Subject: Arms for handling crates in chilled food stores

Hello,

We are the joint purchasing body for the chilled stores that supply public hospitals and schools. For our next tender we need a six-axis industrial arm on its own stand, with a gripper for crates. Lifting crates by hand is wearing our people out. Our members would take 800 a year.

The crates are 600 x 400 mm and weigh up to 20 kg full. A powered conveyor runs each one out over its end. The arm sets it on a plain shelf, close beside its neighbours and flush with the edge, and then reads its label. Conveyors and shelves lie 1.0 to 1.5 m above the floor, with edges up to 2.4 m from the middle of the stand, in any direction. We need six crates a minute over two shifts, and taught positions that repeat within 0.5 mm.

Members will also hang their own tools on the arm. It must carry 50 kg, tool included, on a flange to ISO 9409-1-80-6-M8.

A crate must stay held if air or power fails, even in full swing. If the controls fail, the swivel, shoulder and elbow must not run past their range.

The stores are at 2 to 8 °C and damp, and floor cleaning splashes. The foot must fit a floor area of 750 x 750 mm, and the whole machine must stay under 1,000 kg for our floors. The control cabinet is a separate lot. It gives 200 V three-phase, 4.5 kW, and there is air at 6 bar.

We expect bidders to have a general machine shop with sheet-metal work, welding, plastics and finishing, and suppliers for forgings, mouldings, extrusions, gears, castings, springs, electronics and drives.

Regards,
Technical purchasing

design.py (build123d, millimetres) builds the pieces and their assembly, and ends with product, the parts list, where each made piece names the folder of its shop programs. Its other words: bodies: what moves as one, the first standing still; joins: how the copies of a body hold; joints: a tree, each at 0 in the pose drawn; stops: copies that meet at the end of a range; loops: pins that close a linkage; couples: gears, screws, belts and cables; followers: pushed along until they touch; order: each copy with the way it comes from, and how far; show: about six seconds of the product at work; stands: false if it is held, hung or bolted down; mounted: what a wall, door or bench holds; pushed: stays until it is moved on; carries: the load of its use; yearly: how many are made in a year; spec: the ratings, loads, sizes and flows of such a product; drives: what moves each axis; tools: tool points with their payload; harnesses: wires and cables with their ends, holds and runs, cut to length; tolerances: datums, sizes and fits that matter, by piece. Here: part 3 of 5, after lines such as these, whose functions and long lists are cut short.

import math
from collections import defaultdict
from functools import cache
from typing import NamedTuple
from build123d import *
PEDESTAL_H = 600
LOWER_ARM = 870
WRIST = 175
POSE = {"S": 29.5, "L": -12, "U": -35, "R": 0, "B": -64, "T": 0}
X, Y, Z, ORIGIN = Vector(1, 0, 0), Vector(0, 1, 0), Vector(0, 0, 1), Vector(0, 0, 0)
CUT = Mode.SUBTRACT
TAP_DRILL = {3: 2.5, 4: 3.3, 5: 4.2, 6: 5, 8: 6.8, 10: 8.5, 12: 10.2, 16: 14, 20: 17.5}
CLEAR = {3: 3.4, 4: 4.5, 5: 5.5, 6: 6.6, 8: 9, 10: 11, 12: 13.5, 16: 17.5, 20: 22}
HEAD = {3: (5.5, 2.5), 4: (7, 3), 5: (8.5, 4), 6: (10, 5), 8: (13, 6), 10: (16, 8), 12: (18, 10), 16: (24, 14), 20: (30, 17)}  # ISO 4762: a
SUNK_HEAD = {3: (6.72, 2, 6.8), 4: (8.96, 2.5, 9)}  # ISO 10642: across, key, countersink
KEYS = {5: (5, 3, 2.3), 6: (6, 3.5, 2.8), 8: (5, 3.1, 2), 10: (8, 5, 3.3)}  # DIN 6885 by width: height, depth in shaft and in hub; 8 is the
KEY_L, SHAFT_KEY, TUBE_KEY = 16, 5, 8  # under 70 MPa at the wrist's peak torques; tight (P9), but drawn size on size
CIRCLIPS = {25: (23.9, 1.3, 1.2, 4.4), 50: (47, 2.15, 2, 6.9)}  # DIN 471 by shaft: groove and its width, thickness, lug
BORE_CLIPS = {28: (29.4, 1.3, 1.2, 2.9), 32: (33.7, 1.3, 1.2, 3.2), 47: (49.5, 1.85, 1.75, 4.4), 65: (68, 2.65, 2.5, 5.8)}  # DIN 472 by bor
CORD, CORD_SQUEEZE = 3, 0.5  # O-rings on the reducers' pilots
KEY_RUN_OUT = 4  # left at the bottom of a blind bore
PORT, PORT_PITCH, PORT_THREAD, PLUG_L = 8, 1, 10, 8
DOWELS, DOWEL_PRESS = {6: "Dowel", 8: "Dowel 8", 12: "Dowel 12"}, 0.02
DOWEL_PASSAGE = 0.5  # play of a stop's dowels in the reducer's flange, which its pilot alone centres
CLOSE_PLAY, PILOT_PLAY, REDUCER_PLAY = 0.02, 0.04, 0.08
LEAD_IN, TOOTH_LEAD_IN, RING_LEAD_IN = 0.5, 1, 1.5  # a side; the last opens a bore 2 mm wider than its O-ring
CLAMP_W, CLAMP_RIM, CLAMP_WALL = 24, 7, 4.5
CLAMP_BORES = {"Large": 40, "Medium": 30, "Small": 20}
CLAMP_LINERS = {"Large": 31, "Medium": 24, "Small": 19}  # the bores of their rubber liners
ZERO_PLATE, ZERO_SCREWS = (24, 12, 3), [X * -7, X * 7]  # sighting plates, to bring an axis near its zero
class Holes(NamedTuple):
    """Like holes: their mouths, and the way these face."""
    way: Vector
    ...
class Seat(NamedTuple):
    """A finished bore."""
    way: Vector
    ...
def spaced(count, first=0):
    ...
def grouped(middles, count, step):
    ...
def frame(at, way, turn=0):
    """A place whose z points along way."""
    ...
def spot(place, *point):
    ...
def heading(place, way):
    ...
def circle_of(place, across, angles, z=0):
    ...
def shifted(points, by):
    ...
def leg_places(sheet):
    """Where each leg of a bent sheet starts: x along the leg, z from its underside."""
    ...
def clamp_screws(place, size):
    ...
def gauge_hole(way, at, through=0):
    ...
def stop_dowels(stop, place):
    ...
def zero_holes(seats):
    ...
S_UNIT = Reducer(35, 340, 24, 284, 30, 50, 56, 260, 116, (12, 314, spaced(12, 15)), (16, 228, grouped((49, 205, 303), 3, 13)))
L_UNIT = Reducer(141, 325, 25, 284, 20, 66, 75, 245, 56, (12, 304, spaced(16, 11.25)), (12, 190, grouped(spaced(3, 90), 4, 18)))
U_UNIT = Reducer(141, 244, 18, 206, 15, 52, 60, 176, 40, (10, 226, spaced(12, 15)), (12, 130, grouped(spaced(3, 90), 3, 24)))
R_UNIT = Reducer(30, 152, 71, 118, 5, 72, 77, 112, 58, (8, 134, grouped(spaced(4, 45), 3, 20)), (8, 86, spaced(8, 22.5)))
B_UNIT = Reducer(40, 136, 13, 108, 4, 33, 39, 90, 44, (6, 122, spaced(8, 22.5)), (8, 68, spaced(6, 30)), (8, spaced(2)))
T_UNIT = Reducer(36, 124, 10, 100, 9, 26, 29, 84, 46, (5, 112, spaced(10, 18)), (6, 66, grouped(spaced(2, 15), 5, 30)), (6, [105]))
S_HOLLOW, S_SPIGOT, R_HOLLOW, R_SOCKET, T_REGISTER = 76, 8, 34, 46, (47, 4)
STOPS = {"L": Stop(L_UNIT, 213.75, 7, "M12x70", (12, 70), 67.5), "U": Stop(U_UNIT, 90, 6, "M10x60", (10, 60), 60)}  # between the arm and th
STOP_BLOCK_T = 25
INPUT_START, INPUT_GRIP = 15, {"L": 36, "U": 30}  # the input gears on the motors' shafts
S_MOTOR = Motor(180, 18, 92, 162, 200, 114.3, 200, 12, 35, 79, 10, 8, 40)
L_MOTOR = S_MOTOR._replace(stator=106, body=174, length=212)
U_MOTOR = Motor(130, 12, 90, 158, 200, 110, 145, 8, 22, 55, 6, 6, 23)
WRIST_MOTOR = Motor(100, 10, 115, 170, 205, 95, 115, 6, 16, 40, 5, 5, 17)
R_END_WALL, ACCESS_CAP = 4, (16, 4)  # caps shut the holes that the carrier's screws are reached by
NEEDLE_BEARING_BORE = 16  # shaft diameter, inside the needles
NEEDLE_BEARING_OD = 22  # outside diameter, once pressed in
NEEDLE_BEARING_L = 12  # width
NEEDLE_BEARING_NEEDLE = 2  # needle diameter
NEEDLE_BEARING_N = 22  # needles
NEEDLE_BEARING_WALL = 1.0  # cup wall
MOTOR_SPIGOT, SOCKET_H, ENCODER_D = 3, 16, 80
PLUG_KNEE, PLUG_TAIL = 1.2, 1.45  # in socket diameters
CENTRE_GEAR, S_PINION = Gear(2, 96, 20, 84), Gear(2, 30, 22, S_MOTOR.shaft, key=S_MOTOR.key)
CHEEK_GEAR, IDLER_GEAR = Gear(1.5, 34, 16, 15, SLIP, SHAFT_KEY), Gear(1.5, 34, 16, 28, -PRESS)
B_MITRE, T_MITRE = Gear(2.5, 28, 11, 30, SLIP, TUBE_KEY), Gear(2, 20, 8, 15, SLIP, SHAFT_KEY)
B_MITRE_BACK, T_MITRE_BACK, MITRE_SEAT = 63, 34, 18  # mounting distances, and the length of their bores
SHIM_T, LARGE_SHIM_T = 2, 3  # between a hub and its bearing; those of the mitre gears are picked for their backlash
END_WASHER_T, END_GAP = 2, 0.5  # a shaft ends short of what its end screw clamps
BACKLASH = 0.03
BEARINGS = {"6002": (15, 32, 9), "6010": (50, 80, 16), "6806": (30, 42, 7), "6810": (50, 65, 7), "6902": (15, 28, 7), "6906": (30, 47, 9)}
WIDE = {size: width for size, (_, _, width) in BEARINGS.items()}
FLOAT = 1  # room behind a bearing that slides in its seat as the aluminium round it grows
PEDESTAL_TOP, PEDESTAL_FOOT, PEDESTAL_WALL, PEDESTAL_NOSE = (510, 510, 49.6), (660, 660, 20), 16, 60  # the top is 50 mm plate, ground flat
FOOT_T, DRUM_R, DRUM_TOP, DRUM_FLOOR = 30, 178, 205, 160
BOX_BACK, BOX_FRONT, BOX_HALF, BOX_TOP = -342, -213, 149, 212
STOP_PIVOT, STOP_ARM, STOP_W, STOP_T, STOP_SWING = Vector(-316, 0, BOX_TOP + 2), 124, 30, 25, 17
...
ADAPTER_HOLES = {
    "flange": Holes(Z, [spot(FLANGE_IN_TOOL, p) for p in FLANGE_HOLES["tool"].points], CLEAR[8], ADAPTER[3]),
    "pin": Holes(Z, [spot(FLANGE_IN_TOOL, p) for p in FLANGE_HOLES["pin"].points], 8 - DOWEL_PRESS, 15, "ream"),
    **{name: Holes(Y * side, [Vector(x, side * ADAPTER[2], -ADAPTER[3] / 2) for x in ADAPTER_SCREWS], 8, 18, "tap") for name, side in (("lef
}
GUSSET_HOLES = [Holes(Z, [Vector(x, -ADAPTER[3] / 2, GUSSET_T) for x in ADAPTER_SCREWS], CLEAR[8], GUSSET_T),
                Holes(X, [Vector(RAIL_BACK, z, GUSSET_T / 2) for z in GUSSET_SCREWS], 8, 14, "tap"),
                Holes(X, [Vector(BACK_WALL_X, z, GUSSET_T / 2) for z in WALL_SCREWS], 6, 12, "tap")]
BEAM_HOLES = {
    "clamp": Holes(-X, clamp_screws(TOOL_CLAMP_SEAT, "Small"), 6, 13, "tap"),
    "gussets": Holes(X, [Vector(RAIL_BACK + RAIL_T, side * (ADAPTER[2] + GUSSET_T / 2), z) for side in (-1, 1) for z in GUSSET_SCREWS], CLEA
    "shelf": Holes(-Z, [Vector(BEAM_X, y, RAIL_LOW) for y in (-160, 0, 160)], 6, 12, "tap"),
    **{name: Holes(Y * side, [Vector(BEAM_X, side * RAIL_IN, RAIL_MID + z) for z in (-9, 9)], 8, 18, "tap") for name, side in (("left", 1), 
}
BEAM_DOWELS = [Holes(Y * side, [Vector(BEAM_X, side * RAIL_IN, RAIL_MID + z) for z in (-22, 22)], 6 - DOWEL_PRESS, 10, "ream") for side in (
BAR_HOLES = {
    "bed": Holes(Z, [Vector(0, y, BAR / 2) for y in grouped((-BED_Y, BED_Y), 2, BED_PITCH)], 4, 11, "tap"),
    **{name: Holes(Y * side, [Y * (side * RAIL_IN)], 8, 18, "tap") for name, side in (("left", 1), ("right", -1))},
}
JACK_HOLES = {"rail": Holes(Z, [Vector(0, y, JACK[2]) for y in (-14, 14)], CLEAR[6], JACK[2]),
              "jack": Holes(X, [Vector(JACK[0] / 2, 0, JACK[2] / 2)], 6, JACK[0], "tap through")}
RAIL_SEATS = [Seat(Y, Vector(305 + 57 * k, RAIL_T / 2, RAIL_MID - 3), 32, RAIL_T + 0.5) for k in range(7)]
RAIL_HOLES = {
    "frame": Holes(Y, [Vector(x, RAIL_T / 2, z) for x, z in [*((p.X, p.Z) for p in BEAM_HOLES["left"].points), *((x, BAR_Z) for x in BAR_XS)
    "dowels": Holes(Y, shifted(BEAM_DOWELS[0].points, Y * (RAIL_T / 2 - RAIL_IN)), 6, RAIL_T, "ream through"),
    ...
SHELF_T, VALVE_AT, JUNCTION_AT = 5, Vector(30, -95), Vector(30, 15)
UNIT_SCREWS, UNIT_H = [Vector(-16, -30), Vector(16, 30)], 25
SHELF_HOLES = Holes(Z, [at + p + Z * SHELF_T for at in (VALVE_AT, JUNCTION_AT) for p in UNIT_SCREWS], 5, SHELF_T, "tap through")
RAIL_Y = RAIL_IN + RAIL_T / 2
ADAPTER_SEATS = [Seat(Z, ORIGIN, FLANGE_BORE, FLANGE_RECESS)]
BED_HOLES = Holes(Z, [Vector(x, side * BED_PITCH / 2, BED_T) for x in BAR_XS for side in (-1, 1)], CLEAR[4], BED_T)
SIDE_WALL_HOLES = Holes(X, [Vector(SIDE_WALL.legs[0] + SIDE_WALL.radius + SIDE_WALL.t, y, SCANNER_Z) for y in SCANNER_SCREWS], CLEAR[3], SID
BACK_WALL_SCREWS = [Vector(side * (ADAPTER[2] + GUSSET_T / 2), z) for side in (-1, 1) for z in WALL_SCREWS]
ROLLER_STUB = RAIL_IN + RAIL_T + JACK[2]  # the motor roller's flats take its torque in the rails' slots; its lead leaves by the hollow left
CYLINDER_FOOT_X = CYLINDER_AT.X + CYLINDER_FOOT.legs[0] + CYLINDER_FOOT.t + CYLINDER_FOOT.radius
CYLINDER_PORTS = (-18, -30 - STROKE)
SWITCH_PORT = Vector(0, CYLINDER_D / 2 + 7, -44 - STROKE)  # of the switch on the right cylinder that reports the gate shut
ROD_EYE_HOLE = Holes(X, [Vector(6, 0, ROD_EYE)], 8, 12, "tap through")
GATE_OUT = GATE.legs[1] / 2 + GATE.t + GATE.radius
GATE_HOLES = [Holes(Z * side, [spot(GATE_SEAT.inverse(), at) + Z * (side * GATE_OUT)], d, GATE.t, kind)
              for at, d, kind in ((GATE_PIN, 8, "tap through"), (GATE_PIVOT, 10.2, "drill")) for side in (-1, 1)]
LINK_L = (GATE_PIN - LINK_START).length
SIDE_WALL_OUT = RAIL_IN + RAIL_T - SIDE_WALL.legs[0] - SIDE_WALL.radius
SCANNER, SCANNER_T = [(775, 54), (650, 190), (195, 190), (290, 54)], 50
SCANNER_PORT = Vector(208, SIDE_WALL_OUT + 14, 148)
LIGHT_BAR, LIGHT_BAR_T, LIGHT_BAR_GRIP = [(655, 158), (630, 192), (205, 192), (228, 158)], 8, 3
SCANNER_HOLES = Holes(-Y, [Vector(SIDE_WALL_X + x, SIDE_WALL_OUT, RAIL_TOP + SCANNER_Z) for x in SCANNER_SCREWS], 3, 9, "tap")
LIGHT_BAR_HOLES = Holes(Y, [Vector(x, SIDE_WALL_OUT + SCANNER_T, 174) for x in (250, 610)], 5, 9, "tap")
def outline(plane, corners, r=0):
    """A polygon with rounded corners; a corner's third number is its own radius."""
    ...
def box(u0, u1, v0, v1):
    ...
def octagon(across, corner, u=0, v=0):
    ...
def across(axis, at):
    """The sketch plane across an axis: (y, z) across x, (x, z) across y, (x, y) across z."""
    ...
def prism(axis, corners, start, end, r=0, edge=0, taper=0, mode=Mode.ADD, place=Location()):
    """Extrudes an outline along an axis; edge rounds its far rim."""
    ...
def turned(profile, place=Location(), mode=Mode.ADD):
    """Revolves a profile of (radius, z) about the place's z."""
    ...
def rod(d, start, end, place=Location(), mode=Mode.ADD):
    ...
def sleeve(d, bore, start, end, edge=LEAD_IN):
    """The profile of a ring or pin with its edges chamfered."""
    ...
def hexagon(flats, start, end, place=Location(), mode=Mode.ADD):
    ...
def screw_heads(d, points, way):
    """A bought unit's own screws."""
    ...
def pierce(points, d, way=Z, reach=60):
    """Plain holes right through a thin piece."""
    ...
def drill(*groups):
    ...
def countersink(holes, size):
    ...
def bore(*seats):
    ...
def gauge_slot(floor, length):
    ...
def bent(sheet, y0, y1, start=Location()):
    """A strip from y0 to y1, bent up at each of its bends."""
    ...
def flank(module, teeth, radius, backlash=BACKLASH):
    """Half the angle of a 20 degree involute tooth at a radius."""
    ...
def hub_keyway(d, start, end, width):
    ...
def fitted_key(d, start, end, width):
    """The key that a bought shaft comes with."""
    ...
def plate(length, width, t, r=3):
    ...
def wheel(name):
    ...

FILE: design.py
def make_r_wheel():
    return wheel("R wheel")


def make_b_wheel():
    return wheel("B wheel")


def make_t_wheel():
    return wheel("T wheel")


def make_cheek_gear():
    return wheel("Cheek gear")


def make_idler_gear():
    return wheel("Idler gear")


# ================================================================ belt carrier
def make_adapter():
    back, front, half, t = ADAPTER
    with BuildPart() as piece:
        prism(Z, box(back, front, -half, half), 0, -t)
        bore(*ADAPTER_SEATS)
        drill(*ADAPTER_HOLES.values())
    return piece.part


def make_gusset():
    with BuildPart() as piece:
        prism(Z, [(ADAPTER[0], -62), (RAIL_BACK, -62, 0), (RAIL_BACK, -3, 2.5), (BACK_WALL_X, -3, 0), (BACK_WALL_X, 88, 0), (150, 88), (40, 0, 20), (ADAPTER[0], 0)], 0, GUSSET_T, r=6)
        drill(*GUSSET_HOLES)
    return piece.part


def make_cross_beam():
    with BuildPart() as piece:
        prism(Y, box(RAIL_BACK, RAIL_BACK + RAIL_T, RAIL_LOW, RAIL_TOP), -RAIL_IN, RAIL_IN)
        drill(*BEAM_HOLES.values(), *BEAM_DOWELS)
    return piece.part


def make_cross_bar():
    with BuildPart() as piece:
        Box(BAR, 2 * RAIL_IN, BAR)
        drill(*BAR_HOLES.values())
    return piece.part


def make_rail():
    with BuildPart() as piece:
        prism(X, box(-RAIL_T / 2, RAIL_T / 2, RAIL_LOW, RAIL_TOP), RAIL_BACK, RAIL_FRONT)
        prism(Y, box(RAIL_NOTCH[0], RAIL_FRONT, RAIL_LOW, RAIL_NOTCH[1]), -RAIL_T, RAIL_T, mode=CUT)  # the gate swings past this corner
        with BuildSketch(Plane.XZ), Locations((sum(AXLE_SLOT) / 2, RAIL_MID)):
            SlotOverall(AXLE_SLOT[1] - AXLE_SLOT[0], AXLE_FLATS)
        extrude(amount=RAIL_T, both=True, mode=CUT)
        bore(*RAIL_SEATS)
        drill(*RAIL_HOLES.values())
    return piece.part


def make_jack_block():
    with BuildPart() as piece:
        plate(*JACK, 0)
        drill(*JACK_HOLES.values())
    return piece.part


def make_slider_bed():
    with BuildPart() as piece:
        prism(Z, box(ROLLER_XS[0] + 44, ROLLER_XS[1] - 34, -BED_W / 2, BED_W / 2), 0, BED_T, r=5)
        countersink(BED_HOLES, 4)
    return piece.part


def make_back_wall():
    with BuildPart() as piece:
        prism(Z, box(2 - RAIL_IN, RAIL_IN - 2, -2, 88), 0, BACK_WALL_T, r=5)
        pierce(BACK_WALL_SCREWS, CLEAR[6])
    return piece.part


def make_side_wall():
    with BuildPart() as piece:
        bent(SIDE_WALL, -SIDE_WALL_L / 2, SIDE_WALL_L / 2)
        pierce([Vector(RAIL_T / 2, y) for y in SIDE_WALL_SCREWS], CLEAR[5])
        countersink(SIDE_WALL_HOLES, 3)  # no head stands in the crate's way
        for seat in FLARE_SEATS:
            bent(FLARE, -FLARE_W / 2, FLARE_W / 2, leg_places(SIDE_WALL)[1] * seat)
    return piece.part


def make_cylinder_foot():
    with BuildPart() as piece:
        bent(CYLINDER_FOOT, -CYLINDER_FOOT_W / 2, CYLINDER_FOOT_W / 2)
        pierce([Vector(CYLINDER_FOOT_X - p.X, side * (CYLINDER_AT.Y - RAIL_Y)) for p in RAIL_HOLES["foot"].points for side in (-1, 1)], CLEAR[6])
        pierce([Vector(CYLINDER_FOOT_X - CYLINDER_AT.X, 0, CYLINDER_AT.Z - RAIL_TOP)], 24.3, X)
    return piece.part


def make_gate():
    with BuildPart() as piece:
        bent(GATE, *GATE_ZS)
        for z in (0, 2 * GATE_OUT - GATE.t):  # cheeks
            prism(Z, [(0, GATE_ZS[1]), (-104, 10, 12), (-22, -57, 11), (0, -45, 6)], z, z + GATE.t)
        drill(*GATE_HOLES)
    return piece.part


def make_gate_link():
    with BuildPart() as piece:
        with BuildSketch():
            SlotCenterPoint((LINK_L / 2, 0), (LINK_L, 0), 20)
        extrude(amount=LINK_T)
        pierce([ORIGIN, X * LINK_L], 10.2)
    return piece.part


def make_valve_shelf():
    with BuildPart() as piece:
        prism(Z, [(0, -RAIL_IN), (RAIL_BACK + RAIL_T, -RAIL_IN), (RAIL_BACK + RAIL_T, RAIL_IN), (RAIL_BACK - 2, RAIL_IN), (RAIL_BACK - 2, 70), (0, 70)], 0, SHELF_T, r=6)
        pierce([Vector(p.X, p.Y) for p in BEAM_HOLES["shelf"].points], CLEAR[6])
        drill(SHELF_HOLES)
    return piece.part


# ================================================================ bought parts, modelled simply
def cap_screw(d, length):
    """ISO 4762."""
    head, key = HEAD[d]
    with BuildPart() as screw:
        turned([(0, -length), (d / 2 - 0.4, -length), (d / 2, 0.4 - length), (d / 2, 0), (head / 2, 0), (head / 2, 0.9 * d), (0.44 * head, d), (0, d)])
        hexagon(key, 0.45 * d, d, mode=CUT)
    return screw.part


def ring(d, hole, height, edge=0.3):
    with BuildPart() as piece:
        turned(sleeve(d, hole, 0, height, edge))
    return piece.part


def bearing_ring(size, outer):
    hole, d, width = BEARINGS[size]
    race = hole + 0.32 * (d - hole)
    if not outer:
        return ring(race, hole, width)
    with BuildPart() as piece:
        add(ring(d, race + 0.1, width))
        pierce([ORIGIN, Z * width], d + hole - race, reach=0.5)  # the seals lie below the rings' faces
    return piece.part


def nut(flats, thread, height):
    with BuildPart() as piece:
        hexagon(flats, 0, height)
        rod(thread, 0, height, mode=CUT)
    return piece.part


def make_jack_screw():
    """ISO 4017, threaded up to its head."""
    with BuildPart() as screw:
        turned([(0, -JACK_SCREW_L), (2.4, -JACK_SCREW_L), (3, 0.6 - JACK_SCREW_L), (3, 0), (0, 0)])
        hexagon(10, 0, 4)
    return screw.part


def make_set_screw():
    """ISO 4026 M6 x 12."""
    with BuildPart() as screw:
        turned(sleeve(6, 0, -12, 0))
        hexagon(3, -3.5, 0, mode=CUT)
    return screw.part


def sunk_screw(d, length):
    """ISO 10642."""
    head, key, _ = SUNK_HEAD[d]
    with BuildPart() as screw:
        turned([(0, -length), (d / 2, -length), (d / 2, (d - head) / 2), (head / 2, 0), (0, 0)])
        hexagon(key, -0.45 * d, 0, mode=CUT)
    return screw.part


def make_shoulder_screw():
    with BuildPart() as screw:
        turned([(0, -SHOULDER_THREAD), (4, -SHOULDER_THREAD), (4, 0), (4.97, 0), (4.97, SHOULDER_L), (8, SHOULDER_L), (8, SHOULDER_L + 7, 1), (0, SHOULDER_L + 7)])
        hexagon(5, SHOULDER_L + 3, SHOULDER_L + 7, mode=CUT)
    return screw.part


def make_grease_plug():
    with BuildPart() as plug:
        turned([(0, -8), (5, -8), (5, 0), (7, 0), (7, 3, 0.5), (0, 3)])
        hexagon(5, -2, 3, mode=CUT)
    return plug.part


def parallel_key(width):
    with BuildPart() as key:
        with BuildSketch():
            SlotOverall(KEY_L, width)
        extrude(amount=KEYS[width][0])
    return key.part


def circlip(d):
    """DIN 471."""
    groove, _, t, lug = CIRCLIPS[d]
    with BuildPart() as clip:
        rod(groove + 1.1 * lug, 0, t, Pos(0, 0.13 * lug))
        prism(Z, box(-1.4 * lug, 1.4 * lug, -groove / 2 - 0.7 * lug, 0), 0, t, r=1)
        prism(Z, box(-lug / 2, lug / 2, -d, 0), 0, t, mode=CUT)
        pierce([ORIGIN], groove)
    return clip.part


def bore_circlip(d):
    """DIN 472."""
    groove, _, t, back = BORE_CLIPS[d]
    with BuildPart() as clip:
        rod(groove, 0, t)
        pierce([Y * -0.5], groove - 2 * back + 1)
        prism(Z, box(-d / 7, d / 7, -groove, 0), 0, t, mode=CUT)
    return clip.part


def make_lock_nut():
    """DIN 981."""
    d, thread, height, _ = LOCK_NUT
    with BuildPart() as piece:
        turned(sleeve(d, thread, 0, height))
        with PolarLocations(d / 2, 4):
            Box(4, 5, 2 * height, mode=CUT)
    return piece.part


def make_swing_pad():
    length, width, height = SWING_PAD
    with BuildPart() as pad:
        prism(X, [(-width / 2, 0, 5), (width / 2, 0, 5), (width / 2, height), (-width / 2, height)], -length, length)
        prism(Z, box(-length / 2, length / 2, -width / 2, width / 2), 0, height, r=3, mode=Mode.INTERSECT)
    return pad.part


def make_stop_pad():
    with BuildPart() as pad:
        plate(*STOP_PAD, 2)
    return pad.part


def make_port_plug():
    """DIN 906 M8 x 1; its thread tapers 1 in 16, and is drawn plain like the others"""
    with BuildPart() as plug:
        turned(sleeve(PORT, 0, -PLUG_L, 0))
        hexagon(4, -4, 0, mode=CUT)
    return plug.part


def make_needle_bearing_cup():
    with BuildPart() as cup:
        Cylinder(NEEDLE_BEARING_OD / 2, NEEDLE_BEARING_L)
        fillet(cup.edges().filter_by(GeomType.CIRCLE), 0.8 * NEEDLE_BEARING_WALL)  # drawn and rolled over
        Cylinder(NEEDLE_BEARING_OD / 2 - NEEDLE_BEARING_WALL, NEEDLE_BEARING_L - 2 * NEEDLE_BEARING_WALL, mode=Mode.SUBTRACT)
        Cylinder(NEEDLE_BEARING_BORE / 2 + 0.2 * NEEDLE_BEARING_NEEDLE, NEEDLE_BEARING_L, mode=Mode.SUBTRACT)  # the lips keep the cage in
    return Pos(0, 0, NEEDLE_BEARING_L / 2) * cup.part


def make_needle_bearing_needles():
    middle, room = (NEEDLE_BEARING_BORE + NEEDLE_BEARING_NEEDLE) / 2, NEEDLE_BEARING_L - 2 * NEEDLE_BEARING_WALL
    with BuildPart() as needles:
        Cylinder(middle + 0.25 * NEEDLE_BEARING_NEEDLE, room - 0.2)  # the cage
        Cylinder(middle - 0.2 * NEEDLE_BEARING_NEEDLE, room, mode=Mode.SUBTRACT)
        with PolarLocations(middle, NEEDLE_BEARING_N):
            Cylinder(NEEDLE_BEARING_NEEDLE / 2 - 0.01, room - 0.4 * NEEDLE_BEARING_NEEDLE - 0.6)
    return Pos(0, 0, NEEDLE_BEARING_L / 2) * needles.part


def make_gate_switch():
    r, back = CYLINDER_D / 2, SWITCH_PORT.Z + 8
    with BuildPart() as switch:
        turned(box(r, r + 1.5, back + 16, back + 26))  # its clip is open where it passes the fitting
        prism(Z, box(0, 2 * r, -8, 8), back, back + 30, mode=CUT)
        prism(Z, box(-6, 6, r + 0.3, r + 13), back, back + 30, r=2)
        rod(8, -8, 0, frame(SWITCH_PORT, -Z))
    return switch.part


def make_edge_bush():
    r = TUBE_BORE / 2
    with BuildPart() as bush:
        turned([(r - 1, -14), (r + 0.04, -13), (r + 0.04, 0), (r + 7, 0), (r + 7, 8, 2), (r - 2, 8, 6), (r - 2, -10)])
    return bush.part


def o_ring(outside):
    with BuildPart() as seal:
        Torus((outside - CORD) / 2, CORD / 2)
    return seal.part


def lip_seal(shaft, seat, width):
    """Open toward the grease at z = 0."""
    a, b = shaft / 2, seat / 2
    wall = min(2, (b - a) / 3)
    web = width - 1.5 * wall
    with BuildPart() as seal:
        turned([(a - 0.3, wall), (a + wall, 0), (a + 1.5 * wall, web), (b - wall, web), (b - wall, 0), (b + 0.1, 0), (b + 0.1, width), (a + wall / 2, width)])
    return seal.part


def mitre_gear(gear, back, hub, seat=None):
    hole = 12 if seat else (gear.bore + gear.play) / 2
    m, pitch, lean = gear.module, gear.module * gear.teeth / 2, math.sqrt(0.5)
    toe = 1 - gear.width * lean / pitch

    def on_heel(height, size=1.0):
        return (pitch + height * lean) * size, (pitch - height * lean) * size

    def gap(size):
        side = []
        for height in (-1.2 * m, -0.5 * m, 0, 0.5 * m, 1.15 * m):
            r, z = on_heel(height, size)
            half = math.pi / gear.teeth - flank(m, gear.teeth / lean, pitch / lean + height, BACKLASH / 2) / lean
            side.append((r, r * math.tan(half), z))
        return Face(Wire.make_polygon(side + [(r, -y, z) for r, y, z in reversed(side)]))

    with BuildPart() as space:
        loft([gap(toe - 0.05), gap(1.05)], ruled=True)
    front, heel = on_heel(-1.5 * m, toe), on_heel(-1.5 * m)
    with BuildPart() as piece:
        turned([(hole, front[1]), front, on_heel(m, toe), on_heel(m), heel, (hub / 2, heel[1] + 2), (hub / 2, back), (hole, back)])
        with PolarLocations(0, gear.teeth, 180 / gear.teeth):
            add(space.part, mode=CUT)
        bore(Seat(Z, Z * back, gear.bore + gear.play, MITRE_SEAT))
        if seat:
            bore(seat._replace(at=Z * front[1], depth=seat.depth - front[1], groove=seat.groove - front[1]))
        hub_keyway(gear.bore, back - MITRE_SEAT if seat else 0, back, gear.key)
    return piece.part


def case_holes(unit):
    size, circle, angles = unit.case_screws
    if unit is R_UNIT:
        return Holes(-Z, circle_of(Location(), circle, angles), size, 20, "tap")
    return Holes(Z, circle_of(Location(), circle, angles, unit.flange), CLEAR[size], unit.flange)


def carrier_holes(unit):
    size, circle, angles = unit.carrier_screws
    if unit is R_UNIT:
        return Holes(-Z, circle_of(Location(), circle, angles, R_END_WALL + 1), CLEAR[size], unit.out, sink=(14, 9))
    return Holes(Z, circle_of(Location(), circle, angles, unit.out), size, 2.25 * size, "tap")


def carrier_dowels(unit):
    size, angles = unit.dowels
    return Holes(Z, circle_of(Location(), unit.carrier_screws[1], angles, unit.out), size - DOWEL_PRESS, size + 6, "ream")


def ridge(r, low, high, play):
    return [(r + play, low - play), (r + play + 3, low - play), (r + play + 3, high + play), (r + play, high + play)]


def race(r, unit, play=0.0):
    return ridge(r, 0.2 * unit.flange, 0.8 * unit.flange, play)


def input_race(unit, play=0.0):
    """The input gears of L and U have none: their motors carry them."""
    return [] if unit in (L_UNIT, U_UNIT) else ridge(unit.input / 2, 0.5 * unit.top, 0.7 * unit.top, play)

def reducer_case(unit):
    inside, pilot = unit.carrier / 2 + 0.05, (unit.body - REDUCER_PLAY) / 2
    with BuildPart() as case:
        turned([(inside, -unit.pilot), *race(unit.carrier / 2, unit, 0.05), (inside, unit.top), (pilot, unit.top), (pilot, unit.flange),
                (unit.d / 2, unit.flange, 1), (unit.d / 2, 0, 1), (pilot, 0), (pilot, 1 - unit.pilot), (pilot - 1, -unit.pilot)])
        if unit in (S_UNIT, L_UNIT, U_UNIT):
            turned(box(unit.body / 2 - CORD + CORD_SQUEEZE, pilot, -unit.pilot / 2 - 2, -unit.pilot / 2 + 2), mode=CUT)
        if unit is R_UNIT:  # its case is the output: an end wall, with holes to reach the carrier's screws
            turned(box(R_HOLLOW / 2, inside + 1, -unit.pilot, R_END_WALL))
            pierce(carrier_holes(unit).points, ACCESS_CAP[0] - 2)
            bore(R_CASE_SEAT, *R_CASE_CAPS)
            drill(R_CASE_DOWEL, R_CASE_PORT)
            gauge_slot(R_SEAT.inverse() * R_GAUGE, R_GAUGE_L)
            prism(X, box(-13, 13, 13, 33), unit.d / 2 - 2, unit.d / 2 + 3, r=3, edge=1)  # pad for a zero mark
            drill(Holes(X, [Vector(unit.d / 2 + 3, p.X, 23) for p in ZERO_SCREWS], TAP_DRILL[4], 6))
        if unit is B_UNIT:
            drill(gauge_hole(Z, B_GAUGE + Z * unit.flange))
        if unit is T_UNIT:
            gauge_slot(Pos(0, 0, unit.out) * T_GAUGE, T_GAUGE_L)
        for stop in STOPS.values():
            if unit is stop.unit:
                pierce(stop_dowels(stop, Location()), stop.dowel[0] + DOWEL_PASSAGE)
        drill(case_holes(unit))
    return case.part


def reducer_carrier(unit):
    inside, outside = unit.input / 2 + 0.05, (unit.carrier - REDUCER_PLAY) / 2
    start = 1 + (R_END_WALL if unit is R_UNIT else -unit.pilot)
    with BuildPart() as carrier:
        turned([(inside, start), *input_race(unit, 0.05), (inside, unit.out), (outside - 1, unit.out), (outside, unit.out - 1),
                *reversed(race(outside, unit)), (outside, start)])
        drill(carrier_holes(unit))
        if unit.dowels[1]:
            drill(carrier_dowels(unit))
        if unit is T_UNIT:
            bore(Seat(Z, Z * unit.out, T_REGISTER[0], T_REGISTER[1] + END_GAP))
    return carrier.part


def input_body(unit, start, end):
    turned([(0, start), (unit.input / 2, start), *input_race(unit), (unit.input / 2, end), (0, end)])


def make_s_reducer_input():
    top = CENTRE_GEAR_Z - DRUM_TOP
    with BuildPart() as shaft:
        input_body(S_UNIT, 1 - S_UNIT.pilot, top)
        turned(sleeve(CENTRE_GEAR.bore - CLOSE_PLAY, 0, top - 1, top + S_SPIGOT))  # centres the gear
        pierce([ORIGIN], S_HOLLOW, reach=200)
        drill(S_INPUT_HOLES)
    return shaft.part


def input_gear(unit, motor, grip):
    """It comes loose with its reducer, is screwed onto the motor's keyed shaft, and goes in and out with the motor; z counts from the motor's flange."""
    with BuildPart() as shaft:
        turned(sleeve(unit.input - 1, 0, INPUT_START, motor.reach + grip, TOOTH_LEAD_IN))
        bore(Seat(-Z, Z * INPUT_START, motor.shaft, motor.reach - INPUT_START))
        hub_keyway(motor.shaft, 0, motor.reach, motor.key)
        pierce([Z * motor.reach], CLEAR[motor.end_screw], reach=100)
    return shaft.part


def make_r_reducer_input():
    floor, top = FOREARM_ROOT - R_TUBE[1] - FLOAT, R_UNIT.top - 2  # the tube is located by its own bearing, and floats in this socket
    with BuildPart() as shaft:
        input_body(R_UNIT, R_END_WALL + 1, top)
        bore(Seat(Z, Z * top, R_SOCKET, top - floor))
        hub_keyway(R_SOCKET, floor, top, TUBE_KEY)
        pierce([ORIGIN], R_HOLLOW, reach=200)
    return shaft.part


def stub_input(unit, gear, shoulder):
    """An input with a keyed stub for a mitre gear."""
    with BuildPart() as shaft:
        input_body(unit, shoulder, unit.top - 2)
        turned(sleeve(gear.bore, 0, shoulder - MITRE_SEAT + END_GAP, shoulder + 1))
        fitted_key(gear.bore, shoulder - KEY_L, shoulder - 1, gear.key)
    return shaft.part


def power_socket(motor):
    return frame((motor.square / 2 + SOCKET_H, 0, -motor.stator - 28), X)


def encoder_socket(motor):
    return frame((ENCODER_D / 2 + 8, 0, 14 - motor.length), X)


def motor_holes(motor):
    return Holes(-Z, circle_of(Location(), motor.circle, spaced(4, 45), -motor.flange), CLEAR[motor.screw], motor.flange)


def rotor_profile(motor, end, play=0.0):
    """Shaft, magnets and brake disc."""
    shaft, core, front, back = (motor.shaft - CLOSE_PLAY) / 2 + play, 0.27 * motor.square + 10 * play, -motor.flange - 6 + play, -motor.stator - play
    return [(0, end), (shaft, end), (shaft, front), (core, front), (core, back), (shaft, back), (shaft, -motor.stator - 24 + play), (core, -motor.stator - 24 + play),
            (core, back - 30), (shaft, back - 30), (shaft, -motor.body - play), (0, -motor.body - play)]


def motor_housing(motor):
    wide = motor.square - 2
    corner = wide - math.sqrt(2) * (motor.circle - HEAD[motor.screw][0] - 3) / 2
    bolts = circle_of(Location(), wide - 26, spaced(4, 45), -motor.body)
    with BuildPart() as housing:
        prism(Z, octagon(wide, corner), -motor.stator, -motor.body, r=0.3 * wide, edge=5)
        with Locations((0, 0, -motor.body)), GridLocations(8, 0, int(wide / 10), 1):  # cooling fins
            Box(4, wide, 0.36 * wide, mode=CUT)
        with Locations(*bolts):  # bosses of the end bell's screws
            Cylinder(6.5, 0.2 * wide, align=(Align.CENTER, Align.CENTER, Align.MIN))
        turned([(0, -motor.stator), (ENCODER_D / 2 + 3, -motor.stator), (ENCODER_D / 2 + 3, -motor.body - 6), (ENCODER_D / 2, -motor.body - 6),
                (ENCODER_D / 2 - 1, 12 - motor.length, 5), (0, 12 - motor.length)])
        prism(Z, box(-30, ENCODER_D / 2, -24, 24), 28 - motor.length, -motor.length, r=6, edge=3)
        prism(Z, octagon(wide - 5, corner - 1), -motor.flange, -motor.stator, r=4)
        prism(Z, octagon(wide, corner), -motor.flange, -motor.flange - 10, r=4)
        prism(Z, octagon(motor.square, 0.06 * motor.square), 0, -motor.flange, r=4)
        turned(sleeve(motor.pilot - PILOT_PLAY, 0, -1, MOTOR_SPIGOT))
        prism(Z, octagon(motor.socket + 14, 4), -SOCKET_H - 12, 5 - SOCKET_H, place=power_socket(motor))
        rod(motor.socket, -SOCKET_H, 0, power_socket(motor))
        rod(14, -10, 0, encoder_socket(motor))
        screw_heads(3, circle_of(Location(), ENCODER_D - 16, grouped((90, 270), 2, 50), 12 - motor.length), -Z)  # of the encoder's cap
        if motor is not WRIST_MOTOR:
            screw_heads(5, bolts, -Z)
        drill(motor_holes(motor))
        turned(rotor_profile(motor, MOTOR_SPIGOT, 0.05), mode=CUT)
    return housing.part


def shaft_thread(motor):
    return Holes(Z, [Z * motor.reach], motor.end_screw, 2 * motor.end_screw + 4, "tap")


def motor_rotor(motor):
    with BuildPart() as rotor:
        turned(rotor_profile(motor, motor.reach))
        chamfer(rotor.edges().sort_by(Axis.Z)[-1], LEAD_IN)
        fitted_key(motor.shaft, 0.5 * motor.reach, motor.reach - KEY_RUN_OUT - 1, motor.key)
        drill(shaft_thread(motor))
    return rotor.part


def angled_plug(motor):
    """An elbow plug that screws onto a motor's socket; its cable leaves along x. Sizes in socket diameters."""
    shell = [(0.5, -0.22), (0.6, -0.22), (0.6, 0.25, 0.05), (0.5, 0.25), (0.5, 0.5), (0.55, 0.5), (0.55, 0.7), (0.48, 0.7), (0.48, 1.68, 0.35), (0, 1.68), (0, 0), (0.5, 0)]
    tail = [(0, 0), (0.42, 0), (0.42, 0.7), (0.5, 0.7), (0.5, 1.05, 0.05), (0.35, 1.05), (0.3, PLUG_TAIL), (0, PLUG_TAIL)]
    with BuildPart() as plug:
        for profile, place in ((shell, Location()), (tail, frame(Z * PLUG_KNEE * motor.socket, X))):
            turned([[size * motor.socket for size in corner] for corner in profile], place)
    return plug.part


def make_main_connector():
    """A heavy-duty bulkhead housing with its hood, levers and gland."""
    with BuildPart() as unit:
        plate(108, 102, 5, 6)
        prism(Z, box(-41, 41, -23, 23), 0, -12, r=4)
        prism(Z, box(-46, 46, -22, 38), 5, 30, r=8)
        prism(Z, box(-43, 43, -19, 35), 30, 78, r=10, edge=8)
        for side in (-1, 1):
            prism(X, [(-14, 10), (30, 10), (34, 52), (16, 58)], side * 45, side * 50, r=6)
        rod(9, -48, 48, frame((0, 37, 48), X))
        hexagon(46, 86, 104, Pos(0, 8))
        turned([(0, 76), (21, 76), (21, MAIN_TAIL, 7), (0, MAIN_TAIL)], Pos(0, 8))
        pierce(MAIN_SCREWS, CLEAR[5], reach=12)
    return unit.part


def make_user_connector():
    """A round flange socket with its plug and cable clamp."""
    with BuildPart() as unit:
        plate(36, 36, 3, 4)
        turned([(0, -12), (12.5, -12), (12.5, 12), (16.5, 12), (16.5, 36, 2), (14, 36), (14, 62), (16.5, 62), (16.5, 82, 2), (13, 82), (11, USER_TAIL, 3), (0, USER_TAIL)])
        pierce(USER_SCREWS, CLEAR[3], reach=12)
    return unit.part


def bulkhead(thread, flats, reach, hole=0):
    """A through-wall union or connector, held by its nut."""
    with BuildPart() as unit:
        hexagon(flats, 0, 0.4 * thread)
        turned([(hole / 2, -reach), (0.4 * thread, -reach, 1), (0.45 * thread, -14), (thread / 2, -14), (thread / 2, 0), (0.48 * flats, 0),
                (0.48 * flats, 0.7 * reach), (0.4 * thread, reach, 1), (hole / 2, reach)])
    return unit.part


def cable_clamp(size):
    """A two-screw block clamp; the bundle runs along x."""
    hole = CLAMP_BORES[size]
    with BuildPart() as clamp:
        prism(X, box(-hole / 2 - 2 * CLAMP_RIM, hole / 2 + 2 * CLAMP_RIM, 0, hole + 2 * CLAMP_WALL), -CLAMP_W / 2, CLAMP_W / 2, r=1.5)
        pierce([Z * (hole / 2 + CLAMP_WALL)], CLAMP_LINERS[size], X)
        pierce(clamp_screws(Location(), size), CLEAR[6], reach=200)
    return clamp.part


def axle_profile(d, play=0.0):
    shoulder = RAIL_IN - AXLE_END_PLAY / 2
    half = [(d / 2 + play, shoulder), (d / 2 + play, BELT_HALF - 8 + play), (14 + play, BELT_HALF - 8 + play)]
    return [(0, shoulder), *half, *((r, -z) for r, z in reversed(half)), (0, -shoulder)]


def roller_shell(axle):
    r, (foot, crest, height) = ROLLER_D / 2, V_GUIDE
    with BuildPart() as shell:
        turned(sleeve(ROLLER_D, 0, -BELT_HALF - 4, BELT_HALF + 4, 1))
        turned([(r, -foot / 2 - 1.5), (r, foot / 2 + 1.5), (r - height - 1, crest / 2 + 1), (r - height - 1, -crest / 2 - 1)], mode=CUT)
        turned(axle_profile(axle, 0.05), mode=CUT)
    return shell.part


def make_drive_roller_axle():
    flat = AXLE_FLATS / 2 - 0.05
    with BuildPart() as axle:
        turned(sleeve(DRIVE_AXLE, 0, -ROLLER_STUB, ROLLER_STUB))
        prism(Z, box(-DRIVE_AXLE, DRIVE_AXLE, -flat, flat), -ROLLER_STUB, ROLLER_STUB, mode=Mode.INTERSECT)
        turned(axle_profile(DRIVE_AXLE))
    return axle.part


def make_nose_roller_axle():
    with BuildPart() as axle:
        turned(axle_profile(NOSE_AXLE))
        turned(sleeve(NOSE_SPIGOT - PILOT_PLAY, 0, -RAIL_IN - RAIL_T, RAIL_IN + RAIL_T))
    return axle.part


def make_belt():
    r, (foot, crest, height), (back, front) = ROLLER_D / 2, V_GUIDE, ROLLER_XS
    half = [(r + BELT_T, BELT_HALF), (r, BELT_HALF), (r, foot / 2), (r - height, crest / 2)]
    with BuildPart() as belt:
        for up, start, end in ((1, back, front), (-1, front, back)):
            section = [(side * y, RAIL_MID + up * radius) for side in (1, -1) for radius, y in half[::side]]
            prism(X, section, start, end)
            revolve(outline(across(X, end), section), Axis((end, 0, RAIL_MID), Y), 180)
    return belt.part


def make_cylinder_barrel():
    """The boss at its back holds the end lock: a spring catches the drawn-in piston, and only air on the opening port frees it."""
    r = CYLINDER_D / 2
    with BuildPart() as barrel:
        turned([(7.05, 20), (12, 20), (12, 0), (r, 0, 3), (r, 24 - CYLINDER_L, 4), (18, 24 - CYLINDER_L), (18, -CYLINDER_L, 3), (0, -CYLINDER_L),
                (0, -32 - STROKE), (25, -32 - STROKE), (25, -16), (7.05, -16)])
        for z in CYLINDER_PORTS:  # push-in fittings
            rod(13, r - 2, r + 14, frame(Z * z, X))
            rod(4, 20, r + 14, frame(Z * z, X), CUT)
    return barrel.part


def make_cylinder_rod():
    with BuildPart() as ram:
        turned([(0, ROD_EYE - 12), (7, ROD_EYE - 12), (7, -16 - STROKE), (24.95, -16 - STROKE), (24.95, -32 - STROKE), (0, -32 - STROKE)])
        prism(X, box(-10, 10, ROD_EYE - 22, ROD_EYE + 10), -6, 6, r=5)
        drill(ROD_EYE_HOLE)
    return ram.part


def make_scanner():
    with BuildPart() as unit:
        prism(Y, SCANNER, SIDE_WALL_OUT, SIDE_WALL_OUT + SCANNER_T, r=8, edge=3)
        rod(12, -26, 0, frame(SCANNER_PORT, -X))
        low, high = (Vector(x, SIDE_WALL_OUT + SCANNER_T - 10, z) for x, z in SCANNER[:2])
        screw_heads(5, [low + (high - low) * (k / 6) for k in range(1, 6)], Y.cross(high - low))  # of its front cover
        drill(SCANNER_HOLES, LIGHT_BAR_HOLES)
    return unit.part


def make_light_bar():  # the scanner's own accessory, fed by contacts in its seat
    with BuildPart() as unit:
        prism(Y, LIGHT_BAR, SIDE_WALL_OUT + SCANNER_T, SIDE_WALL_OUT + SCANNER_T + LIGHT_BAR_T, r=6, edge=3)
        with Locations((412, SIDE_WALL_OUT + SCANNER_T + LIGHT_BAR_T, 166)), GridLocations(13, 0, 6, 1):  # vents
            Box(6, LIGHT_BAR_T, 24, mode=CUT)
        drill(Holes(Y, shifted(LIGHT_BAR_HOLES.points, Y * LIGHT_BAR_T), CLEAR[5], LIGHT_BAR_T, sink=(10, LIGHT_BAR_T - LIGHT_BAR_GRIP)))
    return unit.part


def shelf_unit(height, ports, d):
    """A valve or a junction box that hangs under the shelf."""
    with BuildPart() as unit:
        prism(Z, box(-24, 24, -38, 38), 0, -UNIT_H, r=4, edge=2)
        prism(Z, box(-20, 20, -20, 20), -UNIT_H, -height, r=4, edge=2)
        for at, way in ports.values():
            rod(d, -12, 0, frame(at, way))
        pierce(UNIT_SCREWS, CLEAR[5], reach=100)
    return unit.part


BASE = Pos(0, 0, PEDESTAL_H) * Rot(0, 0, 90)
TURRET = BASE * Rot(0, 0, POSE["S"])
ARM = TURRET * Pos(SHOULDER) * Rot(0, POSE["L"], 0)
ELBOW = ARM * Pos(0, 0, LOWER_ARM) * Rot(0, -POSE["U"], 0)
FORE = ELBOW * Pos(ROLL) * Rot(POSE["R"], 0, 0)
BARREL = FORE * Pos(CENTRE)
HAND = BARREL * Rot(0, -POSE["B"], 0)
TOOL = HAND * Pos(WRIST, 0, 0) * Rot(POSE["T"], 0, 0) * TOOL_ON_FLANGE

# ================================================================ assembly, step by step
# The aluminium castings are heat treated to T6 by the foundry.
# Screws are of class 10.9 and set with thread locker, plugs with thread sealant. Motor flanges, covers and the reducers' faces
# that have no O-ring are sealed with liquid gasket. These films and some 8 kg of grease are not drawn
BONDED = "glue"  # a keyed slip fit, kept in place by retaining compound
PLACES, BODIES, JOINS = defaultdict(list), defaultdict(list), []


def copy(piece, body, place):
    """Places one more copy of a piece on a body, and gives its name."""
    PLACES[piece].append(place)
    BODIES[body].append(f"{piece}-{len(PLACES[piece])}")
    return BODIES[body][-1]


def step(names, way=None, travel=100):
    return {"put": names} if way is None else {"put": names, "from": way, "travel": travel}


def put(piece, body, place, way=None, travel=100, join=()):
    """One copy that comes from a way in its own frame; join: to which copy, and how."""
    name = copy(piece, body, place)
    if join:
        JOINS.append([name, *join])
    if isinstance(way, list):
        return {"put": [name], "path": way}
    return step([name], None if way is None else heading(place, way), travel)


def group(name, steps, way, travel=200):
    return [{"group": name, "steps": steps}, step(["@" + name], way, travel)]


def screws(size, body, place, points, way, lift=0):
    """Cap screws whose heads bear lift above the points."""
    names = [copy("Screw " + size, body, place * frame(point + way * lift, way)) for point in points]
    return step(names, heading(place, way), int(size.partition("x")[2]) + 5)


def screws_in(size, body, place, holes, lift=0):
    return screws(size, body, place, holes.points, holes.way, lift - (holes.sink[1] if holes.sink else 0))


def dowels(body, place, piece, *groups):
    """Pressed to the floor of their holes."""
    return [put(DOWELS[round(holes.d)], body, place * frame(p - holes.way * holes.depth, holes.way), Z, 25, (piece, "press")) for holes in groups for p in holes.points]


def plugs(body, place, *groups):
    """Taper plugs in grease ports."""
    return [step([copy("Port plug", body, place * frame(p, holes.way)) for p in holes.points], heading(place, holes.way), 15) for holes in groups]


def bearing(size, place, outer, inner, way, travel=60):
    """Both rings; outer and inner: the body, and the copy that the ring is pressed into or onto, or None where it floats."""
    names = [copy(f"Bearing {size} {part}", body, place) for part, (body, _) in (("outer", outer), ("inner", inner))]
    JOINS.extend([name, seat, "press"] for name, (_, seat) in zip(names, (outer, inner)) if seat)
    return step(names, heading(place, way), travel)


def needle_bearing(axis):
    place = ELBOW * NEEDLE_SEATS[axis] * Pos(0, 0, END_GAP)
    cup, cage = copy("Needle cup", "elbow", place), copy("Needle cage", axis + " rotor", place)
    JOINS.append([cup, "Elbow housing-1", "press"])
    return step([cup, cage], heading(place, -Z), 120)


def key(shaft, end, body, place):
    middle, d, width = KEYWAYS[shaft.rpartition("-")[0]][end]
    return put("Key" if width == SHAFT_KEY else "Tube key", body, place * frame((d / 2 - KEYS[width][1], 0, middle), X, 90), Z, 8, (shaft, "press"))


def clip_on(piece, body, place, z, way, travel=100):
    """A circlip in front of the face at z, which looks along way."""
    return put(piece, body, place * frame(Z * z + way * 0.05, way), Z, travel)


def end_screw(body, place, z, way):
    """It clamps what sits on a shaft's end against the shoulder."""
    return [put("End washer", body, place * frame(Z * z, way), Z, 20), screws("M5x16", body, place, [Z * z], way, END_WASHER_T)]


def reducer(axis, *parts):
    """Case, carrier and input of a unit, each as (body, place)."""
    return step([copy(f"{axis} reducer {part}", *on) for part, on in zip(("case", "carrier", "input"), parts)])


def sealed_reducer(axis, unit, case, *inside):
    body, place = case
    parts = [reducer(axis, case, *inside), put(f"O-ring {unit.body}", body, place * Pos(0, 0, -unit.pilot / 2), -Z, 30)]
    return group(axis + " reducer", parts, heading(place, Z))


def stopped_reducer(axis, casting, body, place, carrier, screw):
    """A reducer with the padded block under some of its case screws; block and casting are then reamed in line and dowelled."""
    stop = STOPS[axis]
    sunk = Pos(0, 0, stop.unit.flange + STOP_BLOCK_T - stop.dowel[1])
    pins = [put(axis + " stop dowel", body, place * Pos(p), Z, stop.dowel[1] + 5, (casting, "press")) for p in stop_dowels(stop, sunk)]
    block, held = Rot(0, 0, stop.middle) * Pos(0, 0, stop.unit.flange), STOP_BLOCK_HOLES[axis]
    free = [p for p in case_holes(stop.unit).points if all((p - spot(block, q.X, q.Y)).length > 1 for q in held.points)]
    parts = [put(axis + " stop block", body, place * block)]
    parts += [put("Stop pad", body, place * block * seat, Z, 10, (axis + " stop block-1", "glue")) for seat in PAD_SEATS[axis]]
    return [*sealed_reducer(axis, stop.unit, (body, place), ("lower arm", carrier)), screws(screw, body, place, free, Z),
            *group(axis + " stop", parts, heading(place, Z), 80), screws_in(stop.screw, body, place * block, held), *pins]


def meshed(turn, gear, toward, mate):
    """How far a mate is turned to stand in mesh with a gear."""
    return toward + 180 + (180 + (toward - turn) * gear.teeth) / mate.teeth


def servo(axis, name, motor, body, place, screw, shaft_screw, turn=0):
    """A motor with its pinion or input gear, which is screwed on at the bench; then its four screws."""
    rotor, shaft = axis + " rotor", place * Rot(0, 0, turn)
    unit = step([copy(name + " motor", body, place), copy(name + " motor rotor", rotor, shaft)])
    if axis in INPUT_GRIP:
        seat, gear = motor.reach + INPUT_GRIP[axis], [put(axis + " reducer input", rotor, shaft, Z)]
    else:
        teeth, _, hub, sink = PINIONS[axis]
        seat = hub[-1][2] + teeth.width - (sink[1] if sink else 0)
        gear = [put(axis + " pinion", rotor, shaft, Z)] if axis != "S" else group("S pinion", [
            put("S pinion", rotor, shaft),
            bearing("6010", shaft * Pos(0, 0, S_BEARING), (body, None), (rotor, "S pinion-1"), -Z, 120),
            clip_on("Circlip 50", rotor, shaft, S_BEARING, -Z)], heading(shaft, Z))
    steps = group(axis + " drive", [unit, *gear, screws(shaft_screw, rotor, shaft, [Z * seat], Z)], heading(place, -Z), 260)
    return [*steps, screws_in(screw, body, place, motor_holes(motor))]


def clamps(size, body, places, screw):
    steps = []
    for place in places:
        steps += [put(size + " clamp", body, place, Z, 40), screws(screw, body, place, clamp_screws(Location(), size), Z, CLAMP_BORES[size] + 2 * CLAMP_WALL)]
    return steps


def zero_plates(body, place, seats):
    return [*[put("Zero plate", body, place * seat, Z, 10) for seat in seats], screws_in("M4x8", body, place, zero_holes(seats), ZERO_PLATE[2])]


def through_wall(piece, body, place, wall):
    return [put(piece, body, place, Z), put(piece + " nut", body, place * frame(-Z * wall, -Z), Z, 60)]


def pedestal_steps():
    middle, top = (PEDESTAL_FOOT[2] - PEDESTAL_TOP[2] - PEDESTAL_H) / 2, BASE * Pos(0, 0, -PEDESTAL_TOP[2])
    steps = [put("Pedestal foot", "base", BASE * Pos(0, 0, -PEDESTAL_H))]
    for piece, way in (("Pedestal end", X), ("Pedestal end", -X), ("Pedestal side", Y), ("Pedestal side", -Y)):  # MAG fillet welds
        reach = (PEDESTAL_TOP[0] - PEDESTAL_NOSE * abs(way.X)) / 2 - PEDESTAL_WALL
        steps.append(put(piece, "base", BASE * frame(Vector(-PEDESTAL_NOSE / 2, 0, middle) + way * reach, way), Z, join=("Pedestal foot-1", "weld")))
        JOINS.append([BODIES["base"][-1], "Pedestal top-1", "weld"])
    JOINS.extend([f"Pedestal end-{i}", f"Pedestal side-{j}", "weld"] for i in (1, 2) for j in (1, 2))
    return [*steps, put("Pedestal top", "base", top, Z), *dowels("base", top, "Pedestal top-1", PEDESTAL_HOLES[1])]


def base_steps():
    washers = shifted(BASE_BOLTS, Z * (FOOT_T - 1))
    tube, stop, gear = BASE * Pos(0, 0, DRUM_FLOOR), BASE * Pos(STOP_PIVOT), TURRET * Pos(0, 0, CENTRE_GEAR_Z)
    return [
        put("Base", "base", BASE, Z),
        step([copy("Washer M20", "base", BASE * Pos(p)) for p in washers], Z, 30),
        screws("M20x55", "base", BASE, washers, Z, 3),
        put("Swing stop", "swing stop", stop, Z),
        put("Stop pivot", "base", stop * Rot(180, 0, 0), -Z, join=("Base-1", "press")),
        clip_on("Circlip 25", "base", stop, -GROOVES["Stop pivot"][0][1], -Z, 20),
        *[put("Swing pad", "base", stop * Rot(0, 0, side * STOP_SWING) * Pos(SWING_PAD_AT, side * (STOP_W + SWING_PAD[1]) / 2, BOX_TOP - STOP_PIVOT.Z), Z, join=("Base-1", "glue"))
          for side in (-1, 1)],
        *plugs("base", BASE, BASE_HOLES["grease"]),
        *[put("Stud washer", "base", BASE * frame(p, -X), Z, 10) for p in BASE_HOLES["earth"].points],
        screws_in("M6x12", "base", BASE, BASE_HOLES["earth"], STUD_WASHER + STUD_LUG),
        put("O-ring 70", "base", tube * Pos(0, 0, -TUBE_GLAND[1] / 2), Z),
        put("Cable tube", "base", tube, Z),
        screws_in("M8x16", "base", tube, TUBE_HOLES),
        *sealed_reducer("S", S_UNIT, ("base", BASE * S_SEAT), ("turret", TURRET * S_SEAT), ("S input", TURRET * S_SEAT)),
        screws_in("M12x45", "base", BASE * S_SEAT, case_holes(S_UNIT)),
        put("Centre gear", "S input", gear, Z),
        screws_in("M6x30", "S input", gear, CENTRE_GEAR_HOLES),
    ]

def turret_steps():
    tray = TURRET * Pos(0, 0, DECK)
    guard = tray * Pos(-170, -12, TRAY_T) * Rot(0, 0, 125) * Rot(90, 0, 0) * Pos(-GUARD.legs[0], 0, -GUARD.t - GUARD.radius)
    return [
        *group("turret", [put("Turret", "turret", TURRET), put("Tube seal", "turret", TURRET * Pos(0, 0, GEAR_ROOM_TOP), -Z, 80, ("Turret-1", "press"))], Z),
        screws_in("M16x90", "turret", TURRET, TURRET_HOLES["carrier"]),
        put("Edge bush", "base", BASE * Pos(0, 0, DRUM_FLOOR + TUBE_H), Z, 30, ("Cable tube-1", "press")),
        *[put("Skirt block", "turret", TURRET * frame((x, SKIRT_FLAT, BLOCK_Z), Y), Z) for x in BLOCK_XS],
        screws_in("M10x25", "turret", TURRET, TURRET_HOLES["blocks"], BLOCK_SIZE[2]),
        put("Grease plug", "turret", TURRET * frame(TURRET_HOLES["grease"].points[0], Y), Z, 20),
        *plugs("turret", TURRET, TURRET_HOLES["L grease"]),
        *zero_plates("turret", TURRET, TURRET_ZERO),
        *group("tray", [
            put("Cable tray", "turret", tray),
            put("Cable guard", "turret", guard, Y, join=("Cable tray-1", "weld")),
            put("Clamp stand", "turret", tray * STAND_SEAT, X, 200, ("Cable tray-1", "weld"))], heading(TURRET, -X), 300),
        screws_in("M8x16", "turret", TURRET, TURRET_HOLES["tray"], TRAY_T),
        *stopped_reducer("L", "Turret-1", "turret", TURRET * L_SEAT, ARM * frame(Y * RING_RIGHT, -Y), "M12x45"),
        *servo("L", "L", L_MOTOR, "turret", TURRET * L_MOTOR_SEAT, "M12x35", "M8x50"),
        *servo("S", "S", S_MOTOR, "turret", TURRET * S_MOTOR_SEAT, "M12x35", "M8x110", -meshed(0, CENTRE_GEAR, S_PINION_ANGLE, S_PINION)),
        put("Lower arm", "lower arm", ARM, -Y, 60),
        screws_in("M12x45", "lower arm", ARM, ARM_HOLES["shoulder"]),
        *zero_plates("lower arm", ARM, ARM_ZERO),
    ]


def elbow_steps():
    housing = [
        put("Elbow housing", "elbow", ELBOW),
        *[needle_bearing(axis) for axis in NEEDLE_SEATS],
        *zero_plates("elbow", ELBOW, ELBOW_ZERO),
        *stopped_reducer("U", "Elbow housing-1", "elbow", ELBOW * U_SEAT, ARM * Pos(0, 0, LOWER_ARM) * U_SEAT, "M10x35"),
        *servo("U", "U", U_MOTOR, "elbow", ELBOW * U_MOTOR_SEAT, "M8x25", "M6x40"),
        put("Grease plug", "elbow", ELBOW * frame(ELBOW_HOLES["grease"].points[0], Y), Z, 20),
    ]
    tube = [
        put("R tube", "R input", SHAFTS),
        bearing("6810", SHAFTS * Pos(0, 0, R_BEARING_X), ("elbow", "Elbow housing-1"), ("R input", "R tube-1"), -Z),
        key("R tube-1", 0, "R input", SHAFTS),
        key("R tube-1", 1, "R input", SHAFTS),
    ]
    return [
        *group("elbow", housing, heading(ELBOW, Y)),
        screws_in("M12x45", "lower arm", ARM, ARM_HOLES["elbow"]),
        *plugs("lower arm", ARM, ARM_HOLES["L grease"], ARM_HOLES["U grease"]),
        *group("R tube", tube, heading(FORE, X)),
        *group("R reducer", [
            reducer("R", ("forearm", FORE * R_SEAT), ("elbow", FORE * R_SEAT), ("R input", FORE * R_SEAT)),
            *dowels("forearm", FORE * R_SEAT, "R reducer case-1", R_CASE_DOWEL)], heading(FORE, X)),
        screws_in("M8x80", "elbow", FORE * R_SEAT, carrier_holes(R_UNIT)),
        *[put("Access cap", "forearm", FORE * R_SEAT * Pos(seat.at), -Z, 20, ("R reducer case-1", "press")) for seat in R_CASE_CAPS],
        put("B tube seal", "forearm", FORE * R_SEAT * frame(R_CASE_SEAT.at + Z * R_CASE_SEAT.depth, -Z), Z, 20, ("R reducer case-1", "press")),
        *plugs("forearm", FORE * R_SEAT, R_CASE_PORT),
    ]


def side_shaft(body, place, housing):
    """A short shaft with its two bearings, shims and keys, pressed into its housing from the left and held by a circlip."""
    parts = [put("Side shaft", body, place)]
    shaft = parts[0]["put"][0]
    for end, (size, y, shim, way) in enumerate((("6902", MITRE_BEARING, T_MITRE_BACK, -Z), ("6002", SIDE_BEARING_Y, SIDE_CLIP_Y, Z))):
        parts += [bearing(size, place * Pos(0, 0, y), housing, (body, shaft), way), put("Shim", body, place * Pos(0, 0, shim), way), key(shaft, end, body, place)]
    return [*group(body, parts, heading(place, Z), 100), clip_on("Bore circlip 32", housing[0], place, SIDE_CLIP_Y, Z)]


def cheek_gear(body, shaft_body, place):
    return [put("Cheek gear", body, place * Pos(0, 0, CHEEK_GEAR_Y), Z), *end_screw(shaft_body, place, CHEEK_GEAR_TOP, Z)]


def idler_steps(place):
    gear, seats = place * Pos(0, 0, CHEEK_GEAR_Y), (("idler", "Idler gear-1"), ("wrist", "Idler pin-1"))
    parts = [
        put("Idler gear", "idler", gear),
        bearing("6902", gear, *seats, -Z),
        put("Shim", "wrist", gear * Pos(0, 0, WIDE["6902"]), Z),
        bearing("6902", gear * Pos(0, 0, WIDE["6902"] + SHIM_T), *seats, Z),
    ]
    return [put("Idler pin", "wrist", place, Z, join=("Wrist body-1", "press")), *group("idler", parts, heading(place, Z), 60), *end_screw("wrist", place, CHEEK_GEAR_TOP, Z)]


def forearm_steps():
    ahead, left = heading(FORE, X), heading(FORE, Y)
    half_b, half_t = 180 / B_MITRE.teeth, 180 / T_MITRE.teeth
    backward = BARREL * frame(ORIGIN, -X)
    cross, side, idler = BARREL * frame(ORIGIN, Y, half_t), HAND * frame(X * SIDE_X, Y, half_t + POSE["B"]), HAND * frame(X * IDLER_X, Y)
    b_input, t_input = BARREL * frame(ORIGIN, -Y, half_b), HAND * frame(X * SIDE_X, X, -POSE["B"])
    idler_turn = meshed(half_t + POSE["B"], CHEEK_GEAR, 0, IDLER_GEAR)
    bench = [
        put("Forearm", "forearm", FORE),
        put("B tube seal", "forearm", backward * Pos(0, 0, B_SHOULDER + 2), -Z, 170, ("Forearm-1", "press")),
        *group("B tube", [
            put("B tube", "B shaft", SHAFTS),
            bearing("6906", backward * Pos(0, 0, B_BEARING), ("forearm", "Forearm-1"), ("B shaft", "B tube-1"), -Z),
            put("Large shim", "B shaft", backward * Pos(0, 0, B_MITRE_BACK), -Z),
            key("B tube-1", 1, "B shaft", SHAFTS)], ahead, 1000),
        clip_on("Bore circlip 47", "forearm", backward, B_BEARING, -Z, 150),
        put("Large mitre gear", "B shaft", backward, [ahead * 26, left * -150], join=("B tube-1", BONDED)),
        *group("T shaft", [
            put("T shaft", "T shaft", SHAFTS),
            bearing("6902", backward * Pos(0, 0, MITRE_BEARING), ("B shaft", "Large mitre gear-1"), ("T shaft", "T shaft-1"), -Z),
            put("Shim", "T shaft", backward * Pos(0, 0, T_MITRE_BACK), -Z),
            key("T shaft-1", 1, "T shaft", SHAFTS)], ahead, 1000),
        clip_on("Bore circlip", "B shaft", backward, MITRE_BEARING, -Z, 150),
        put("Small mitre gear", "T shaft", backward, -Z, 150, ("T shaft-1", BONDED)),
        put("Seal sleeve", "forearm", BARREL * frame(Y * BARREL_LEFT, Y), Z, 40, ("Forearm-1", "press")),
        put("Small mitre gear", "cross shaft", cross, [ahead * 14, left * -150], join=("Side shaft-1", BONDED)),
        *side_shaft("cross shaft", cross, ("forearm", "Forearm-1")),
        put("Sealing cap", "forearm", BARREL * frame(X * (BARREL_CAP_X - BARREL_CAP[1]), X), Z, 30, ("Forearm-1", "press")),
        *group("B reducer", [
            reducer("B", ("forearm", BARREL * B_SEAT), ("wrist", HAND * B_SEAT), ("B input", BARREL * B_SEAT * Rot(0, 0, half_b))),
            *dowels("wrist", HAND * B_SEAT, "B reducer carrier-1", carrier_dowels(B_UNIT)),
            put("Large mitre gear", "B input", b_input, -Z, join=("B reducer input-1", BONDED))], -left),
        screws_in("M6x25", "forearm", BARREL * B_SEAT, case_holes(B_UNIT)),
        put("Wrist body", "wrist", HAND, Y, 200),
        put("Cheek seal", "wrist", HAND * frame(Y * (CHEEK_BEARING_Y - END_GAP), -Y), -Z, 60, ("Wrist body-1", "press")),
        bearing("6810", HAND * frame(Y * CHEEK_BEARING_Y, Y), ("wrist", "Wrist body-1"), ("forearm", "Seal sleeve-1"), Z),
        clip_on("Bore circlip 65", "wrist", HAND * frame(Y * CHEEK_BEARING_Y, Y), WIDE["6810"], Z),
        *dowels("wrist", HAND, "Wrist body-1", WRIST_HOLES["dowels"]),
        put("Round cheek", "wrist", HAND, -Y),
        screws_in("M8x25", "wrist", HAND, ROUND_CHEEK_HOLES["carrier"]),
        screws_in("M8x30", "wrist", HAND, ROUND_CHEEK_HOLES["bridge"]),
        put("Small mitre gear", "side shaft", side, [heading(HAND, X) * 100], join=("Side shaft-2", BONDED)),
        *side_shaft("side shaft", side, ("wrist", "Wrist body-1")),
        *cheek_gear("cross gear", "cross shaft", cross),
        *cheek_gear("side shaft", "side shaft", side),
        *idler_steps(idler * Rot(0, 0, idler_turn)),
        put("Gear cover", "wrist", HAND, Y),
        screws_in("M5x20", "wrist", HAND, COVER_HOLES["rim"]),
        *group("T reducer", [
            reducer("T", ("wrist", HAND * T_SEAT), ("tool", HAND * T_SEAT), ("T input", HAND * T_SEAT * Rot(0, 0, -POSE["B"]))),
            *dowels("tool", HAND * T_SEAT, "T reducer carrier-1", carrier_dowels(T_UNIT)),
            put("Small mitre gear", "T input", t_input, -Z, join=("T reducer input-1", BONDED))], heading(HAND, X)),
        screws_in("M5x20", "wrist", HAND * T_SEAT, case_holes(T_UNIT)),
        *plugs("forearm", FORE, *BARREL_PORTS),
        *plugs("wrist", HAND, *CHEEK_PORTS, *NECK_PORTS),
        put("Tool flange", "tool", TOOL * FLANGE_IN_TOOL, Z),
        screws_in("M6x16", "tool", TOOL * FLANGE_IN_TOOL, FLANGE_HOLES["carrier"]),
    ]
    return [
        *group("forearm", bench, ahead, 350),
        *[put(piece, "forearm", FORE * frame(p + X * lift, X), [ahead * 40, heading(FORE, p - X * p.X) * 3])
          for piece, lift in (("Root washer", ROOT_T - ROOT_WASHER[2]), ("Screw M8x35", ROOT_T)) for p in FOREARM_HOLES["root"].points],
    ]
